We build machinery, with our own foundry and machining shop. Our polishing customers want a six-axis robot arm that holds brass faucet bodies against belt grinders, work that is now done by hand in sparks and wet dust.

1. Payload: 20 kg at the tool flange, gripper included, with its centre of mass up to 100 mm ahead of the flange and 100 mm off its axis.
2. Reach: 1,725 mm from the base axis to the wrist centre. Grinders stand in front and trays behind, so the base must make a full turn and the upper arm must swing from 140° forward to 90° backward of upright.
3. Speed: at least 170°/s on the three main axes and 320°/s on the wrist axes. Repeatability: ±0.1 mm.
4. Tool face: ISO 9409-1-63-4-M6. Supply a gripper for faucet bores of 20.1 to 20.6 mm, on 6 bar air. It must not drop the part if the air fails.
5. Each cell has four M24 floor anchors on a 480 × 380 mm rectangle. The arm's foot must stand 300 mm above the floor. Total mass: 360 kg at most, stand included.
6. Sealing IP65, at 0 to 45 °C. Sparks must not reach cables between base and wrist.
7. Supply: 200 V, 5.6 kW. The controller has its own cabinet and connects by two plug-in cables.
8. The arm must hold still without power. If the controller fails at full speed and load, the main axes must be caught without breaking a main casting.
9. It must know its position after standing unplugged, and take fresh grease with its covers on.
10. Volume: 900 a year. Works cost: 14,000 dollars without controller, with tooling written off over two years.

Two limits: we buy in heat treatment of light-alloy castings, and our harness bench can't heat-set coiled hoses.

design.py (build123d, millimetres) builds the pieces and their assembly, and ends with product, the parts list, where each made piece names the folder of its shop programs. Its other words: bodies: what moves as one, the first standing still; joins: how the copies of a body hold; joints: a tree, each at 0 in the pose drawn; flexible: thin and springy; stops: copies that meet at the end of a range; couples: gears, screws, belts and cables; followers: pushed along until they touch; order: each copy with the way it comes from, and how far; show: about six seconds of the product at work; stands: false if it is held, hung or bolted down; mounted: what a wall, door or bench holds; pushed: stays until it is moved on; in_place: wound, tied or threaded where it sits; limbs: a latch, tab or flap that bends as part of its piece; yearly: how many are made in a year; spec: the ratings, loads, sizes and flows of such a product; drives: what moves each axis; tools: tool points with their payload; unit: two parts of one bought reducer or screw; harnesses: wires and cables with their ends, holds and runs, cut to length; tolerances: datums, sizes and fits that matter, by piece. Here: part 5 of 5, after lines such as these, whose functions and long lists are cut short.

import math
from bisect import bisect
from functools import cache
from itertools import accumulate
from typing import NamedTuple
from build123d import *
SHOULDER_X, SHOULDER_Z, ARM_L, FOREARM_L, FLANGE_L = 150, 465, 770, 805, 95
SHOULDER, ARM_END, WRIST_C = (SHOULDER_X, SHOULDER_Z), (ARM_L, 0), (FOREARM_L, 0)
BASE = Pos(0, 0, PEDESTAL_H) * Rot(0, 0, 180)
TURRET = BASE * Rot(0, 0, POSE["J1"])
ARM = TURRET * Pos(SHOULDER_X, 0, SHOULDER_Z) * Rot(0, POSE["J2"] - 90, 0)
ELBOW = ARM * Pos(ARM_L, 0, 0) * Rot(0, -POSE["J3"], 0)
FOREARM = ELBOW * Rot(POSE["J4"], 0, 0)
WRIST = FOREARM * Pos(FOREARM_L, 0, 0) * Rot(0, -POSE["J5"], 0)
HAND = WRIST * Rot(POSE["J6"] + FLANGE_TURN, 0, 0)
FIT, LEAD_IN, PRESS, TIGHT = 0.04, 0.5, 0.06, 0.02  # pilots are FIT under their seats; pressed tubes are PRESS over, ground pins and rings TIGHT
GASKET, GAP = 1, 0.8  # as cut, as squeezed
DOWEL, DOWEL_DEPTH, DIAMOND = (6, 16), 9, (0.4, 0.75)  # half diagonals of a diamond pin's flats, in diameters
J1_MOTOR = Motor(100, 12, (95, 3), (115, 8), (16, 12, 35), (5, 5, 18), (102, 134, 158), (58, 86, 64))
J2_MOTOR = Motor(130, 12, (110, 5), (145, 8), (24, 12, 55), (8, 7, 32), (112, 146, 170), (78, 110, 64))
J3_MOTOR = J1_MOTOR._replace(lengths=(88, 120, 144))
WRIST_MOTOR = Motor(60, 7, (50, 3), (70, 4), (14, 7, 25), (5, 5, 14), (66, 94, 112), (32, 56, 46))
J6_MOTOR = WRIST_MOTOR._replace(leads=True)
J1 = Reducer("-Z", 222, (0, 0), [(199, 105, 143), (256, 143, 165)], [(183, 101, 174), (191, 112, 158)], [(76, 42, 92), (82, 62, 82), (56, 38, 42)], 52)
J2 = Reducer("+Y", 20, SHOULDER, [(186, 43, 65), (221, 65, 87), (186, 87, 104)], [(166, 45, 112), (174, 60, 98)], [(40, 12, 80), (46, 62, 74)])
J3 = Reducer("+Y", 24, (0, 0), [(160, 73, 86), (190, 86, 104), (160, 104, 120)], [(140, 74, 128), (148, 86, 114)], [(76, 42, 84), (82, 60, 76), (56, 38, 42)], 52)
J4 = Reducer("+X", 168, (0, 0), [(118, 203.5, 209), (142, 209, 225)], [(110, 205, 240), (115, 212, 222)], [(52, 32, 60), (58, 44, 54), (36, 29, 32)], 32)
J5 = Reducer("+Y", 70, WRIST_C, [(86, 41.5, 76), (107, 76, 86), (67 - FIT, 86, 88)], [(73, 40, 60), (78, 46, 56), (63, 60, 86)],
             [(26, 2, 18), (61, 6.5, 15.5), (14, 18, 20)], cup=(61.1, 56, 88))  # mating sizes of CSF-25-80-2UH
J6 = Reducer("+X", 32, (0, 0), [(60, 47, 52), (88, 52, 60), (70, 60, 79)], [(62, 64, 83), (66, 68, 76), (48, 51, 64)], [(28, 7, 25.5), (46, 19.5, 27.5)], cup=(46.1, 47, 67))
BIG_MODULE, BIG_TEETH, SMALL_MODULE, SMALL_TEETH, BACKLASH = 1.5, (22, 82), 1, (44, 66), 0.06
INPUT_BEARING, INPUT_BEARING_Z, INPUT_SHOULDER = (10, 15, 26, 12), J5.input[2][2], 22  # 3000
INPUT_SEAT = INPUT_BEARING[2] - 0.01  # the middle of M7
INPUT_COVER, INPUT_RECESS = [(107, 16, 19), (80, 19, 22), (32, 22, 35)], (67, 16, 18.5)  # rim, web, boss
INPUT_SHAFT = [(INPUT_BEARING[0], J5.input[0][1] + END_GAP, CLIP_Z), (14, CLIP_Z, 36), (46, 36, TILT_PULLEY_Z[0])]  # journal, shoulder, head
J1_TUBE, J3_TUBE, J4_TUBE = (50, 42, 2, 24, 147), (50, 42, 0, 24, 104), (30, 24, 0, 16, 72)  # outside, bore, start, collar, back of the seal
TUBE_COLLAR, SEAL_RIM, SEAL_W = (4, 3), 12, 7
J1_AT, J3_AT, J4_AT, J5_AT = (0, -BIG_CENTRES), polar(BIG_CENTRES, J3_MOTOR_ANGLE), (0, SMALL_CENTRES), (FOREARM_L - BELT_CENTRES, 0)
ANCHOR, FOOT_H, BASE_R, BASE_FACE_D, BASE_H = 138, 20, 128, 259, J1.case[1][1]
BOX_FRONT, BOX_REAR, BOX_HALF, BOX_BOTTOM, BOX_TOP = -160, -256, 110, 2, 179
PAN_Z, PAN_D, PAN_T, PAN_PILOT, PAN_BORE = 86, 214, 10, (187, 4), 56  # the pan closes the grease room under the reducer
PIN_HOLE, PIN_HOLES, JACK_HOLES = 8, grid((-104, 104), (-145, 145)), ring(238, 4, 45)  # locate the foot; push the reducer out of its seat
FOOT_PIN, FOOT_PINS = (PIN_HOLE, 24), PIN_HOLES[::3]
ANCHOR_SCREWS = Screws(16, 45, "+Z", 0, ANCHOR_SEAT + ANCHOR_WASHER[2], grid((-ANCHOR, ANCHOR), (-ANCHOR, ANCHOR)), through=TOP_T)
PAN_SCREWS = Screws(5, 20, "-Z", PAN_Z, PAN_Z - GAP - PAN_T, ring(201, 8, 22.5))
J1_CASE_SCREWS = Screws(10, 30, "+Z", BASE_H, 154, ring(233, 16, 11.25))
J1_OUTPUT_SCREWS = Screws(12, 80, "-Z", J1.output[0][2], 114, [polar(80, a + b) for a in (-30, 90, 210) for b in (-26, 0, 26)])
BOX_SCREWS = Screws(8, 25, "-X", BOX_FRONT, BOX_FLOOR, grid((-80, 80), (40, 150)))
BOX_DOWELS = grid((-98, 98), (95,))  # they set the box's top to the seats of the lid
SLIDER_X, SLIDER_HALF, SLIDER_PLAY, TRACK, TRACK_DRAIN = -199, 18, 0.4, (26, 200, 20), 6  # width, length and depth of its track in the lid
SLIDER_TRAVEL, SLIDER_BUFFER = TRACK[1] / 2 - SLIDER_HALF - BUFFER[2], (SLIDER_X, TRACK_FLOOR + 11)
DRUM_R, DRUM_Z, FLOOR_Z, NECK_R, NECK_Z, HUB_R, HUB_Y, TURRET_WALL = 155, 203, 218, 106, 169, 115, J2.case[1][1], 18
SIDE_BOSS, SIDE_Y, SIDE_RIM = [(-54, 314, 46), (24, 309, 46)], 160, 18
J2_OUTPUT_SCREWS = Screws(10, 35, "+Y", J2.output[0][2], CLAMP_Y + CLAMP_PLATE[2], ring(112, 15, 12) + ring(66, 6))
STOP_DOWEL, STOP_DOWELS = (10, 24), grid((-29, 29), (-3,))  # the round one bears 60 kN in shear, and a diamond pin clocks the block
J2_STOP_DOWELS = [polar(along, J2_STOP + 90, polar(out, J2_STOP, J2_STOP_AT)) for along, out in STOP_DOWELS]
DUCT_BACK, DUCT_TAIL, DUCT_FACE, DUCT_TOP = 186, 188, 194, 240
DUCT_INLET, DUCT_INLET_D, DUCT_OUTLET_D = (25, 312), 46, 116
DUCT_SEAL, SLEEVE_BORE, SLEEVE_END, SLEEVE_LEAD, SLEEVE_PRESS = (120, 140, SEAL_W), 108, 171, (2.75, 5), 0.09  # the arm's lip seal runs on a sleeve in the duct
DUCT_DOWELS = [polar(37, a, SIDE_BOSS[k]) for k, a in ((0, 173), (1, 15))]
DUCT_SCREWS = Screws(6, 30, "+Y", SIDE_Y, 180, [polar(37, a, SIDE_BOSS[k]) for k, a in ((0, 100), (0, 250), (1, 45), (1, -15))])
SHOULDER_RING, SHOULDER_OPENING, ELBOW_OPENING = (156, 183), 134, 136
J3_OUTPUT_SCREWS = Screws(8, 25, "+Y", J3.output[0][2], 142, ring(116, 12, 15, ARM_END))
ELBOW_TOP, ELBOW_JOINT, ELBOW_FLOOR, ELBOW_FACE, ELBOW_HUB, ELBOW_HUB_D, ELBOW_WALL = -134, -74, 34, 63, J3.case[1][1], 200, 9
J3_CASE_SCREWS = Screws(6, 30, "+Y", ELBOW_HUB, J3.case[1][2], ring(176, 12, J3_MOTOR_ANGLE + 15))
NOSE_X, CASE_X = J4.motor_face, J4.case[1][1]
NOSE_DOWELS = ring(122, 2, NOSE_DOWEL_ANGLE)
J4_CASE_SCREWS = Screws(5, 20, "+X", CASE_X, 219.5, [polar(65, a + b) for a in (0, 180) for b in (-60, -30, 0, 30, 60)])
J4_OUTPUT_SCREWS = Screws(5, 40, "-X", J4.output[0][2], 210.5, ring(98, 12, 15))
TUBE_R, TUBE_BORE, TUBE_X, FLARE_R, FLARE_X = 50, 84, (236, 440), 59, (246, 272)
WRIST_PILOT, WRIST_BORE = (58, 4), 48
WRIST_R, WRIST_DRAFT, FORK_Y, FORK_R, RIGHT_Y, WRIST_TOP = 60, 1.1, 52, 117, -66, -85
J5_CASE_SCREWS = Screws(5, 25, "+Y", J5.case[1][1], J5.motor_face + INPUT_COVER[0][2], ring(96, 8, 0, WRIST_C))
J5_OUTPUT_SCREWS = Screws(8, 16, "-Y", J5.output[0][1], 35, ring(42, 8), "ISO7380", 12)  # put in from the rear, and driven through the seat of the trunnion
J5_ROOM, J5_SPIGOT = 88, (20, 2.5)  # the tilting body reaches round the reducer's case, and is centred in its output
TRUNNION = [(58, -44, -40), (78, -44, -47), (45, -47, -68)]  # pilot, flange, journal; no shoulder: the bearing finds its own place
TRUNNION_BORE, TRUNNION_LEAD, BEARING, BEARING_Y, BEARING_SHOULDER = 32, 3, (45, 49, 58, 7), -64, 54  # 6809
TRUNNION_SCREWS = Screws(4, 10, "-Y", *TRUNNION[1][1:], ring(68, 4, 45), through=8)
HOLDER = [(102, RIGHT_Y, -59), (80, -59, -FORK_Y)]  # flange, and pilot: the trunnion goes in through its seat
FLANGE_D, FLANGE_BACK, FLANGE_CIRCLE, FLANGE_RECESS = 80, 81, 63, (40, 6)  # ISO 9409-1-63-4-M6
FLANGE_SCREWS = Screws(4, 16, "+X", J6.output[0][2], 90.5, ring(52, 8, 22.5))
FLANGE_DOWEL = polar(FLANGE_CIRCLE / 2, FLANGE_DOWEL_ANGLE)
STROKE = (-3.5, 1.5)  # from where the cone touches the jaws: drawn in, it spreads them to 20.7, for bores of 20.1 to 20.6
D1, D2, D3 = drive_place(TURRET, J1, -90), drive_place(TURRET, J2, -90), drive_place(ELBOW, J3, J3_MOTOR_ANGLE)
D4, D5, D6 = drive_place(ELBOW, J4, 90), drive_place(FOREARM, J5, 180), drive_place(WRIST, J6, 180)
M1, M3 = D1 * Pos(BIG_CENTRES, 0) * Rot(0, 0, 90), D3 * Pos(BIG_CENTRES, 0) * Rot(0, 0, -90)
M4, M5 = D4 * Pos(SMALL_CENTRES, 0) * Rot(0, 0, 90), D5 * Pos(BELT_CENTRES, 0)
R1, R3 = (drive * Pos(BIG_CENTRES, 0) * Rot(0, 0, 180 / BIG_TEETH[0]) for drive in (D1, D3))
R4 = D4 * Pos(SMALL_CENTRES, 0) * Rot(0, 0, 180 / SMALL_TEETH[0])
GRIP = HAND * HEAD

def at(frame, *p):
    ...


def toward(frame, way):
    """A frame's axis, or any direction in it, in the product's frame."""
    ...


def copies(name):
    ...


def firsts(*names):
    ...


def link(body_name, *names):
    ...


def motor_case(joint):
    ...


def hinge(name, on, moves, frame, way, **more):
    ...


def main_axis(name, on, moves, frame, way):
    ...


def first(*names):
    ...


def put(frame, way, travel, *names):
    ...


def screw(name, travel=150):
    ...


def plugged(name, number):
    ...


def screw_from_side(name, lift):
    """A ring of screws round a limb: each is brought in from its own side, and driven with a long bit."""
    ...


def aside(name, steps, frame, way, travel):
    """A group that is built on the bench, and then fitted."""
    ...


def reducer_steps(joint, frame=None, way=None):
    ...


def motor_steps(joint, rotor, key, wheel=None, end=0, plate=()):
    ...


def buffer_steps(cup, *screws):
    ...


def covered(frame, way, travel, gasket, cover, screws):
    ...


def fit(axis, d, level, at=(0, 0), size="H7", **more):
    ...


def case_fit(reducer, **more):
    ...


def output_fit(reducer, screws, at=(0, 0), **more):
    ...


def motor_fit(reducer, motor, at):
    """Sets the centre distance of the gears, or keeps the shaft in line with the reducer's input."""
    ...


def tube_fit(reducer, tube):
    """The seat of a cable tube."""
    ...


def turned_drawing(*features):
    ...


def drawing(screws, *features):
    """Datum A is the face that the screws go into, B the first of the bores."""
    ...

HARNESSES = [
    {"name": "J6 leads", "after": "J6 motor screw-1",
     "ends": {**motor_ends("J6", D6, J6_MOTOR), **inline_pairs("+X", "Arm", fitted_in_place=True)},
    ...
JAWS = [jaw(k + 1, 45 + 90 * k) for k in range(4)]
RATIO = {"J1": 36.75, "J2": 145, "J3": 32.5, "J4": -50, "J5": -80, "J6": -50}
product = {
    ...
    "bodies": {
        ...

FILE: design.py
        "upper arm": link("upper arm", "Upper arm", "J2 reducer output", "J3 reducer output", "Tube seal-2", "Hatch gasket", "Arm hatch", "Angle bracket-3", "Cap gasket", "Arm cap",
                          "Clamp plate", "Duct seal", "Earth lock washer-2", "Diamond pin-6", "Diamond pin-7", "Drain plug-2", "Drain plug-3"),
        "elbow": link("elbow", "Elbow housing", "J3 reducer case", "J3 O-ring", "J3 cable tube", "J3 tube O-ring", *motor_case("J3"), *motor_case("J4"), "Long bracket", "Elbow gasket", "Elbow cover", "Eye bolt",
                      "Gear case", "Dowel-1", "Diamond pin-1", "J4 reducer case", "J4 O-ring", "J4 cable tube", "Stop block", "J3 buffer-1", "J3 buffer-2", "Buffer screw-5", "Buffer screw-6",
                      "Grease nipple-3", "Grease nipple-4", "Drain plug-4"),
        "forearm": link("forearm", "Forearm", "J4 reducer output", "J4 tube seal", "Diamond pin-2", "Wrist housing", "Tie mount-1", "Tie mount-2", "Wrist gasket-1", "Wrist gasket-2", "Belt cover", "Wrist cover",
                        "Tie mount-4", "Motor plate", *motor_case("J5"), "Belt", "J5 reducer case", "Input cover", "Input bearing outer ring", "Circlip", "Bearing holder", "Bearing outer ring", "Trunnion seal"),
        "wrist": link("wrist", "Tilting body", "J5 reducer output", "Trunnion", "Bearing inner ring", "Motor cap gasket", "Motor cap", *motor_case("J6"), "J6 reducer case"),
        "flange": link("flange", "Tool flange", "J6 reducer output", "Diamond pin-3", "Tool adapter", "Gripper beam", "Check valve", "Cylinder", "Gripper stem", "Collet",
                       "Dowel-3", "Diamond pin-5", "Tie mount-3"),
        "draw bar": link("draw bar", "Piston", "Draw rod", "Cone"),
        "stop slider": link("stop slider", "Stop slider", "Stop buffer-1", "Stop buffer-2", "Buffer screw-1", "Buffer screw-2"),
        "J1 input": link("J1 input", "J1 reducer input", "Centre gear-1"),
        "J3 input": link("J3 input", "J3 reducer input", "Centre gear-2"),
        "J4 input": link("J4 input", "J4 reducer input", "J4 gear"),
        "J5 input": link("J5 input", "J5 reducer input", "Input shaft", "Input key", "Input washer", "Input bearing inner ring", "Tilt pulley"),
        "J1 rotor": link("J1 rotor", "J1 motor rotor", "Pinion key-1", "Main pinion-1", "End washer-1", "End screw, thread lock-1"),
        "J2 rotor": link("J2 rotor", "J2 motor rotor", "J2 key", "J2 reducer input"),
        "J3 rotor": link("J3 rotor", "J3 motor rotor", "Pinion key-2", "Main pinion-2", "End washer-2", "End screw, thread lock-2"),
        "J4 rotor": link("J4 rotor", "J4 motor rotor", "Wrist key-1", "J4 pinion", "End washer-3", "End screw, thread lock-3"),
        "J5 rotor": link("J5 rotor", "J5 motor rotor", "Wrist key-2", "Motor pulley", "End washer-4", "End screw, thread lock-4"),
        "J6 rotor": link("J6 rotor", "J6 motor rotor", "Wrist key-3", "J6 reducer input", "End washer-5", "End screw, thread lock-5"),
    },
    "joins": [
        *[[*firsts(a, b), "press"] for a, b in (
            ("J1 cable tube", "Turret"), ("J4 cable tube", "Gear case"), ("Tube seal-1", "Grease pan"), ("Tube seal-2", "J3 reducer output"),
            ("J4 tube seal", "J4 reducer output"), ("Dowel-1", "Elbow housing"), ("Diamond pin-1", "Elbow housing"), ("Diamond pin-2", "Wrist housing"), ("Diamond pin-3", "Tool adapter"),
            ("Bearing outer ring", "Bearing holder"), ("Trunnion seal", "Bearing holder"), ("Collet", "Gripper stem"), ("Seal sleeve", "Shoulder duct"), ("Duct seal", "Upper arm"),
            ("Dowel-2", "Turret"), ("Diamond pin-4", "Turret"), ("Dowel-3", "Gripper beam"), ("Diamond pin-5", "Gripper beam"), ("Diamond pin-6", "J2 reducer output"),
            ("Diamond pin-7", "J3 reducer output"), ("Foot dowel", "Pedestal top"), ("Foot diamond pin", "Pedestal top"), ("Dowel-4", "Base"), ("Diamond pin-8", "Base"),
            ("Stop dowel", "Turret"), ("Stop diamond pin", "Turret"), ("Input bearing outer ring", "Input cover"))],
        ["Pedestal column-1", "Pedestal foot-1", "weld"], ["Pedestal top-1", "Pedestal column-1", "weld"],
        ["Turret strip-1", "Turret-1", "glue"], ["Lid gasket-1", "Connector box-1", "glue"],
        ["Cone-1", "Draw rod-1", "glue"], ["Draw rod-1", "Piston-1", "glue"], ["Gripper stem-1", "Gripper beam-1", "glue"],  # threads, set and then held by thread lock
    ],
    "joints": [
        main_axis("J1", "base", "turret", TURRET * Pos(0, 0, BASE_H), "+Z"),
        main_axis("J2", "turret", "upper arm", ARM * Pos(0, HUB_Y, 0), "+Y"),
        main_axis("J3", "upper arm", "elbow", ELBOW * Pos(0, ELBOW_HUB, 0), "-Y"),
        main_axis("J4", "elbow", "forearm", FOREARM * Pos(CASE_X, 0, 0), "+X"),
        main_axis("J5", "forearm", "wrist", WRIST, "-Y"),
        main_axis("J6", "wrist", "flange", HAND * Pos(FLANGE_BACK, 0, 0), "+X"),
        {"name": "grip", "type": "slide", "on": "flange", "moves": "draw bar", "at": at(GRIP, 0, 0, 0), "axis": toward(GRIP, "+Z"), "range": list(STROKE)},
        {"name": "stop slider", "type": "slide", "on": "base", "moves": "stop slider", "at": at(BASE, SLIDER_X, 0, SLIDER_BUFFER[1]), "axis": toward(BASE, "+Y"), "range": [-SLIDER_TRAVEL, SLIDER_TRAVEL]},
        *[hinge(name, on, name, frame, "+Z") for name, on, frame in (
            ("J1 input", "turret", D1), ("J1 rotor", "turret", M1), ("J2 rotor", "turret", D2), ("J3 input", "elbow", D3), ("J3 rotor", "elbow", M3),
            ("J4 input", "elbow", D4), ("J4 rotor", "elbow", M4), ("J5 input", "forearm", D5), ("J5 rotor", "forearm", M5), ("J6 rotor", "wrist", D6))],
    ],
    "couples": [
        *[{"follows": f"{joint} {shaft}", "drive": joint, "ratio": RATIO[joint], "between": firsts(f"{joint} reducer input", f"{joint} reducer {moved}"), "unit": True}
          for joint, shaft, moved in (("J1", "input", "output"), ("J2", "rotor", "output"), ("J3", "input", "output"), ("J4", "input", "output"), ("J5", "input", "output"), ("J6", "rotor", "output"))],
        {"follows": "J1 rotor", "drive": "J1 input", "ratio": -BIG_TEETH[1] / BIG_TEETH[0], "between": ["Main pinion-1", "Centre gear-1"]},
        {"follows": "J3 rotor", "drive": "J3 input", "ratio": -BIG_TEETH[1] / BIG_TEETH[0], "between": ["Main pinion-2", "Centre gear-2"]},
        {"follows": "J4 rotor", "drive": "J4 input", "ratio": -SMALL_TEETH[1] / SMALL_TEETH[0], "between": ["J4 pinion-1", "J4 gear-1"]},
        {"follows": "J5 rotor", "drive": "J5 input", "between": ["Motor pulley-1", "Tilt pulley-1"], "belt": "Belt-1"},
    ],
    "limbs": JAWS,
    "followers": [{"joint": "stop slider", "between": ["Stop slider-1", "Turret-1"], "pushed": True}, *({"joint": limb["name"], "between": [limb["name"], "Cone-1"], "toward": -1} for limb in JAWS)],
    # The controller ends the main axes' travel; up to two degrees further on, buffers catch them. They are renewed after a crash.
    "stops": [*({"joint": "stop slider", "at": side * SLIDER_TRAVEL, "between": [f"Stop buffer-{k}", "Box lid-1"]} for k, side in ((1, 1), (2, -1))),
              *({"joint": "grip", "at": end, "between": ["Piston-1", "Cylinder-1"]} for end in STROKE)],
    "drives": [
        *[{"joint": joint, "by": firsts(f"{joint} motor stator", f"{joint} motor rotor"), "rated": rated, "peak": peak, "speed": speed, "brake": True}
          for joint, rated, peak, speed in (("J1", 690, 2000, 190), ("J2", 1150, 2900, 205), ("J3", 350, 875, 210), ("J4", 66, 200, 400), ("J5", 63, 137, 360), ("J6", 33, 73, 610))],
        {"joint": "grip", "by": ["Cylinder-1", "Piston-1"], "rated": 1050, "peak": 1050, "speed": 50},
    ],
    "tools": [{"on": "Tool flange-1", "at": at(HAND, FLANGE_L, 0, 0), "payload_kg": 20}],
    "order": [
        first("Pedestal foot"), put(BASE, "+Z", 50, "Pedestal column"), put(BASE, "+Z", 50, "Pedestal top"), put(BASE, "+Z", 50, "Foot dowel", "Foot diamond pin"),
        *aside("base", [
            first("Base"), plugged("Grease nipple", 1), put(BASE, "-X", 40, "Dowel-4", "Diamond pin-8"),
            *aside("J1 reducer", [*reducer_steps("J1", BASE, "-Z"), put(D1, "-Z", 40, "Centre gear-1"), screw("J1 gear screw")], BASE, "+Z", 150),
            screw("J1 case screw"),
            *aside("turret", [first("Turret"), put(D1, "+Z", 200, "J1 cable tube"), screw("J1 vent screw"), plugged("Drain plug", 1), plugged("Grease nipple", 2),
                              put(TURRET, "+Y", 40, "Dowel-2", "Diamond pin-4")], BASE, "+Z", 200),
            screw("J1 output screw", 250),
            *aside("grease pan", [first("Grease pan"), put(BASE, "-Z", 30, "Tube seal-1"), put(BASE, "+Z", 30, "Pan gasket")], BASE, "-Z", 120), screw("Grease pan screw"),
            *covered(BASE, "-Z", 50, "Bottom gasket", "Bottom plate", "Bottom plate screw")], BASE, "+Z", 50),
        put(BASE, "+Z", 700, *(f"Anchor washer-{k + 1}" for k in range(4))), screw("Anchor bolt", 700),
        put(TURRET, "-Y", 220, "Flat bracket-1"), screw("Turret bracket screw", 220),
        *aside("J1 motor", motor_steps("J1", R1, "Pinion key-1", "Main pinion-1", 1), TURRET, "+Z", 450),
        screw("J1 motor screw", 450),
        *aside("J2 reducer", [*reducer_steps("J2", TURRET, "-Y"), put(ARM, "+Y", 40, "Diamond pin-6")], TURRET, "+Y", 200),
        screw("J2 case screw", 200),
        *aside("J2 motor", motor_steps("J2", D2, "J2 key"), TURRET, "-Y", 300),
        screw("J2 motor screw", 300),
        put(TURRET, "+Y", 200, "Stop dowel", "Stop diamond pin"), *aside("shoulder stop", [first("Buffer block"), *buffer_steps("J2 buffer", 3, 4)], TURRET, "+Y", 200),
        screw("J2 stop screw", 200),
        *aside("upper arm", [first("Upper arm"), plugged("Drain plug", 2), plugged("Drain plug", 3)], ARM, "+Y", 200),
        put(ARM, "+Y", 100, "Clamp plate"), screw("J2 output screw"), put(ARM, "+Y", 40, "Duct seal"),
        put(ARM, "+Y", 150, "Angle bracket-3"), screw("Arm bracket screw"), put(ARM, "+Y", 150, "Earth lock washer-2"), screw("Arm earth screw"),
        *aside("elbow", [
            first("Elbow housing"), put(ELBOW, "+X", 40, "Dowel-1", "Diamond pin-1"), put(ELBOW, "-X", 40, "Eye bolt"),
            *aside("J3 tube", [first("J3 cable tube"), put(D3, "-Z", 30, "J3 tube O-ring")], D3, "+Z", 120), screw("J3 tube screw"),
            *aside("J3 reducer", [*reducer_steps("J3", ELBOW, "-Y"), put(ELBOW, "+Y", 40, "Diamond pin-7"), put(D3, "-Z", 40, "Centre gear-2"), screw("J3 gear screw")], ELBOW, "+Y", 120),
            screw("J3 case screw"), put(D3, "+Z", 40, "Tube seal-2"), plugged("Grease nipple", 3),
            *aside("elbow stop", [first("Stop block"), *buffer_steps("J3 buffer", 5, 6)], ELBOW, "+Y", 100),
            screw("J3 stop screw"), put(ELBOW, "-Y", 150, "Long bracket"), screw("Elbow bracket screw"),
            *aside("J3 motor", motor_steps("J3", R3, "Pinion key-2", "Main pinion-2", 2), ELBOW, "-Y", 200),
            screw("J3 motor screw", 200)], ELBOW, "-Y", 400),
        screw("J3 output screw"),
        *aside("gear case", [
            first("Gear case"), put(D4, "+Z", 100, "J4 cable tube"), plugged("Grease nipple", 4), plugged("Drain plug", 4),
            *aside("J4 motor", motor_steps("J4", R4, "Wrist key-1", "J4 pinion", 3), ELBOW, "-X", 60), screw("J4 motor screw")], ELBOW, "+X", 200),
        screw("Gear case screw"),
        *aside("forearm", [
            first("Wrist housing"), put(FOREARM, "-X", 40, "Diamond pin-2"), screw("Air outlet"), put(FOREARM, "+Z", 40, "Tie mount-2"), screw("Housing mount screw"),
            put(FOREARM, "-Y", 40, "Tie mount-4"), screw("Lead mount screw"),
            *aside("wrist", [
                first("Tilting body"), put(WRIST, "+X", 60, "J6 reducer case", "J6 reducer output"), screw("J6 case screw"),
                put(HAND, "+X", 40, "Tool flange"), screw("Flange screw")], FOREARM, "+X", 200),
            put(FOREARM, "+Y", 80, "J5 reducer case", "J5 reducer output"),
            *aside("J5 input", [
                first("Input cover"), put(D5, "+Z", 30, "Input bearing inner ring", "Input bearing outer ring"), put(D5, "+Z", 30, "Circlip"),
                *aside("tilt pulley", [first("Tilt pulley"), put(D5, "+Z", 50, "Input shaft"), screw("Tilt pulley screw")], D5, "+Z", 50),
                put(D5, "+X", 60, "Input key"), put(D5, "-Z", 30, "J5 reducer input"), put(D5, "-Z", 30, "Input washer"), screw("Input end screw, thread lock")], D5, "+Z", 60),
            screw("J5 case screw"),
            *({"put": [copy], "path": [[24 * c for c in toward(WRIST, "-Y")], [85 * c for c in toward(WRIST, "-X")]]} for copy in copies("J5 output screw")),
            put(WRIST, "-Y", 60, "Trunnion"), screw("Trunnion screw, thread lock"),
            *aside("holder", [first("Bearing holder"), put(FOREARM, "+Y", 30, "Bearing inner ring", "Bearing outer ring"), put(FOREARM, "+Y", 30, "Trunnion seal")], FOREARM, "-Y", 60),
            screw("Holder screw, thread lock"),
            *aside("J6 motor", motor_steps("J6", D6, "Wrist key-3", "J6 reducer input", 5), WRIST, "-X", 150), screw("J6 motor screw"),  # its leads go ahead of it, through the trunnion
            *covered(WRIST, "-X", 60, "Motor cap gasket", "Motor cap", "Motor cap screw"),
            *aside("J5 motor", motor_steps("J5", M5, "Wrist key-2", "Motor pulley", 4, [put(FOREARM, "+Y", 120, "Motor plate"), screw("J5 motor screw")]), FOREARM, "+Y", 180),
            {"put": ["Belt-1"], "in_place": "wound"}, screw("Motor plate screw"),  # the endless belt is slipped on with the plate slid in
            put(FOREARM, "-X", 40, "Forearm"), screw("Wrist screw", 250),
            *aside("J4 reducer", [*reducer_steps("J4", ELBOW, "-X"), put(D4, "+Z", 40, "J4 tube seal"), put(D4, "-Z", 40, "J4 gear"), screw("J4 gear screw")], FOREARM, "-X", 40),
            screw("J4 output screw")], ELBOW, "+X", 100),
        *screw_from_side("J4 case screw", 120),
        put(TURRET, "+Y", 100, "Duct gasket"),
        *aside("duct", [first("Shoulder duct"), put(TURRET, "-Y", 50, "Seal sleeve"), put(TURRET, "+Y", 50, "Angle bracket-2"), screw("Duct bracket screw")], TURRET, "+Y", 100),
        screw("Duct screw"),
        *covered(BASE, "-X", 150, "Box gasket", "Connector box", "Box screw"),
        put(BASE, "-X", 150, "Angle bracket-1"), screw("Base bracket screw"), put(BASE, "-X", 120, "Earth bar"), screw("Earth bar screw"),
        screw("Board spacer"), put(BASE, "-X", 120, "Battery board"), screw("Board screw"),
        put(BASE, "-X", 50, "Plate gasket"),
        *aside("connector plate", [
            first("Connector plate"), put(BASE, "-X", 50, "Power socket", "Signal socket"), screw("Socket screw"), put(BASE, "-X", 40, "Inlet seal-1", "Inlet seal-2"), screw("Air inlet"),
            put(BASE, "+X", 40, "Inlet nut-1", "Inlet nut-2"), put(BASE, "+X", 40, "Earth lock washer"), screw("Earth screw")], BASE, "-X", 80),
        screw("Connector plate screw"),
        put(BASE, "+Z", 500, "Lid gasket"),
        put(BASE, "+Z", 500, "Box lid"), screw("Lid ear screw"),
        put(TURRET, "-Y", 200, "Turret strip"),
        *covered(TURRET, "-Y", 250, "Turret gasket", "Turret cover", "Turret cover screw"),
        *aside("slider", [first("Stop slider"), *buffer_steps("Stop buffer", 1, 2)], BASE, "+Z", 500), put(BASE, "+Z", 500, "Stop keeper"), screw("J1 stop screw"),
        *covered(ARM, "+Y", 100, "Hatch gasket", "Arm hatch", "Hatch screw, thread lock"),
        *covered(TURRET, "+Y", 100, "Duct cover gasket", "Duct cover", "Duct cover screw"),
        *covered(ARM, "+Y", 100, "Cap gasket", "Arm cap", "Arm cap screw"),
        *covered(ELBOW, "-Y", 200, "Elbow gasket", "Elbow cover", "Elbow cover screw"),
        *covered(FOREARM, "+Y", 100, "Wrist gasket-1", "Belt cover", "Left cover screw"),
        *covered(FOREARM, "-Y", 100, "Wrist gasket-2", "Wrist cover", "Right cover screw"), put(FOREARM, "-Y", 40, "Tie mount-1"), screw("Cover mount screw", 40),
        *aside("gripper", [
            first("Gripper beam"), put(HAND, "-X", 40, "Dowel-3", "Diamond pin-5"), put(HAND, "-X", 40, "Tool adapter"), screw("Beam screw"), put(HAND, "-X", 40, "Diamond pin-3"),
            put(GRIP, "+Z", 60, "Gripper stem"), put(GRIP, "+Z", 60, "Collet"), put(GRIP, "-Z", 100, "Cylinder", "Piston"), screw("Cylinder screw"),
            put(GRIP, "+Z", 220, "Draw rod"), put(GRIP, "+Z", 40, "Cone")], HAND, "+X", 60),
        *screw_from_side("Tool screw", 40), put(HAND, "+Y", 60, "Check valve"), screw("Valve screw", 60), put(HAND, "+Y", 60, "Tie mount-3"), screw("Beam mount screw", 60),
        put(BASE, "-X", 40, "Power hood", "Power gland"), put(BASE, "-X", 40, "Signal hood", "Signal gland"),
    ],
    "harnesses": HARNESSES,
    "tolerances": {
        "Pedestal top": drawing(ANCHOR_SCREWS, *(fit("Z", PIN_HOLE, -6, spot, position=0.1) for spot in FOOT_PINS)),
        "Base": drawing(J1_CASE_SCREWS, case_fit(J1), fit("Z", PAN_PILOT[0], PAN_Z + 2, position=0.06), *(fit("Z", PIN_HOLE, 6, spot, position=0.1) for spot in FOOT_PINS),
                        *(fit("X", DOWEL[0], BOX_FRONT + 4, spot, position=0.1) for spot in BOX_DOWELS)),
        "Connector box": drawing(BOX_SCREWS._replace(face=BOX_FRONT - GAP), *(fit("X", DOWEL[0], BOX_FRONT - 5, spot, position=0.1) for spot in BOX_DOWELS)),
        "Grease pan": turned_drawing(fit("Z", PAN_PILOT[0] - FIT, PAN_Z + 1, size="js7"), fit("Z", J1_TUBE[0] + SEAL_RIM, PAN_SCREWS.seat + 4, size="H8")),
        "Buffer block": turned_drawing(*(fit("Z", STOP_DOWEL[0], 6, spot) for spot in STOP_DOWELS)),
        "Turret": drawing(J1_OUTPUT_SCREWS, output_fit(J1, J1_OUTPUT_SCREWS), tube_fit(J1, J1_TUBE), motor_fit(J1, J1_MOTOR, J1_AT), case_fit(J2), motor_fit(J2, J2_MOTOR, SHOULDER),
                          *(fit("Y", DOWEL[0], SIDE_Y - 4, spot) for spot in DUCT_DOWELS), *(fit("Y", STOP_DOWEL[0], HUB_Y - 6, spot) for spot in J2_STOP_DOWELS)),
        "Shoulder duct": drawing(DUCT_SCREWS._replace(face=SIDE_Y + GAP), fit("Y", DUCT_OUTLET_D, DUCT_FACE - 4, SHOULDER), *(fit("Y", DOWEL[0], SIDE_Y + 4, spot, position=0.06) for spot in DUCT_DOWELS)),
        "Upper arm": drawing(J2_OUTPUT_SCREWS, output_fit(J2, J2_OUTPUT_SCREWS), output_fit(J3, J3_OUTPUT_SCREWS, ARM_END, position=0.12), fit("Y", DUCT_SEAL[1], SHOULDER_RING[1] - 4, size="H8", position=0.2)),
        "Elbow housing": drawing(J3_CASE_SCREWS, case_fit(J3), tube_fit(J3, J3_TUBE), motor_fit(J3, J3_MOTOR, J3_AT), *(fit("X", DOWEL[0], NOSE_X - 4, spot, position=0.03) for spot in NOSE_DOWELS)),
        "Gear case": drawing(J4_CASE_SCREWS, case_fit(J4), tube_fit(J4, J4_TUBE), motor_fit(J4, WRIST_MOTOR, J4_AT), *(fit("X", DOWEL[0], NOSE_X + 4, spot, position=0.03) for spot in NOSE_DOWELS)),
        "Forearm": drawing(J4_OUTPUT_SCREWS, output_fit(J4, J4_OUTPUT_SCREWS), fit("X", WRIST_PILOT[0] - FIT, TUBE_X[1] + 2, size="js7", position=0.1)),
        "Wrist housing": drawing(J5_CASE_SCREWS, case_fit(J5), fit("Y", HOLDER[1][0], -FORK_Y - 3, WRIST_C, position=0.04), fit("X", WRIST_PILOT[0], TUBE_X[1] + 2)),
        "Tilting body": drawing(J5_OUTPUT_SCREWS, fit("Y", J5_SPIGOT[0] - FIT, J5_OUTPUT_SCREWS.face + 1, size="js7"), fit("Y", TRUNNION[0][0], TRUNNION_SCREWS.face + 3, position=0.04),
                                case_fit(J6), motor_fit(J6, J6_MOTOR, J6.at)),
        "Trunnion": turned_drawing(fit("Y", TRUNNION[0][0] - FIT, TRUNNION_SCREWS.face + 2, size="js7"), fit("Y", TRUNNION[2][0] - TIGHT, BEARING_Y + 3, size="js6", ra=0.4)),
        "Bearing holder": turned_drawing(fit("Y", HOLDER[1][0] - FIT, -FORK_Y - 3, size="js7"), fit("Y", BEARING[2] - TIGHT, BEARING_Y + 3, size="JS7")),
        "Input cover": turned_drawing(fit("Z", INPUT_RECESS[0], INPUT_RECESS[2] - 1), fit("Z", INPUT_SEAT, INPUT_BEARING_Z + 6, size="JS7")),
        "Input shaft": turned_drawing(fit("Z", INPUT_SHAFT[0][0], INPUT_BEARING_Z + 6, size=[0, 0.006], ra=0.4), fit("Z", INPUT_SHAFT[2][0] - FIT, INPUT_SHAFT[2][1] + 1, size="js7")),
        "Tool flange": turned_drawing(fit("X", FLANGE_RECESS[0], FLANGE_L - 3), fit("X", FLANGE_D, FLANGE_L - 3, size="h8"), fit("X", DOWEL[0], FLANGE_L - 4, FLANGE_DOWEL), fit("X", J6.output[0][0], FLANGE_SCREWS.face - 1)),
        "Seal sleeve": turned_drawing(fit("Y", DUCT_OUTLET_D + SLEEVE_PRESS, DUCT_FACE - 4, size="js7"), fit("Y", DUCT_SEAL[0], DUCT_BACK - 5, size="h9", ra=0.4)),
        **{f"{joint} cable tube": turned_drawing(fit("Z", d + over, collar - 8, size="js7"), fit("Z", d, end - 5, size="h9", ra=0.4))
           for joint, (d, _, _, collar, end), over in (("J1", J1_TUBE, PRESS), ("J3", J3_TUBE, -FIT), ("J4", J4_TUBE, PRESS))},
    },
    "show": [
        {"move": {"grip": STROKE[0]}, "seconds": 0.3},
        {"move": {"J1": 4, "J2": -6, "J3": 8, "J5": 22, "J6": 70}, "seconds": 1},
        {"move": {"J1": -10, "J2": -14, "J3": 14, "J4": 35, "J5": 35, "J6": -110}, "seconds": 1.2},
        {"move": {"J1": 45, "J2": -48, "J3": 30, "J4": 80, "J5": 110, "J6": 260}, "seconds": 1.4},
        {"move": {"J1": 80, "J2": -38, "J3": 22, "J4": 80, "J5": 121, "J6": 360}, "seconds": 1},
        {"move": {"grip": STROKE[1]}, "seconds": 0.3},
        {"move": {"J1": 30, "J2": -45, "J3": 20, "J4": 30, "J5": 50, "J6": 150}, "seconds": 1},
        {"move": {"J1": 0, "J2": 0, "J3": 0, "J4": 0, "J5": 0, "J6": 0, "grip": 0}, "seconds": 1},
    ],
    "stands": False,
    "mounted": ["Pedestal foot-1"],  # on four M24 floor anchors, inside the cell's guards
    "spec": {"grams": 325000, "volts": 200, "watts": 5600, "ip": 65, "celsius": [0, 45]},  # the arm's 230 kg, 93 kg of pedestal and 2 kg of gripper
}
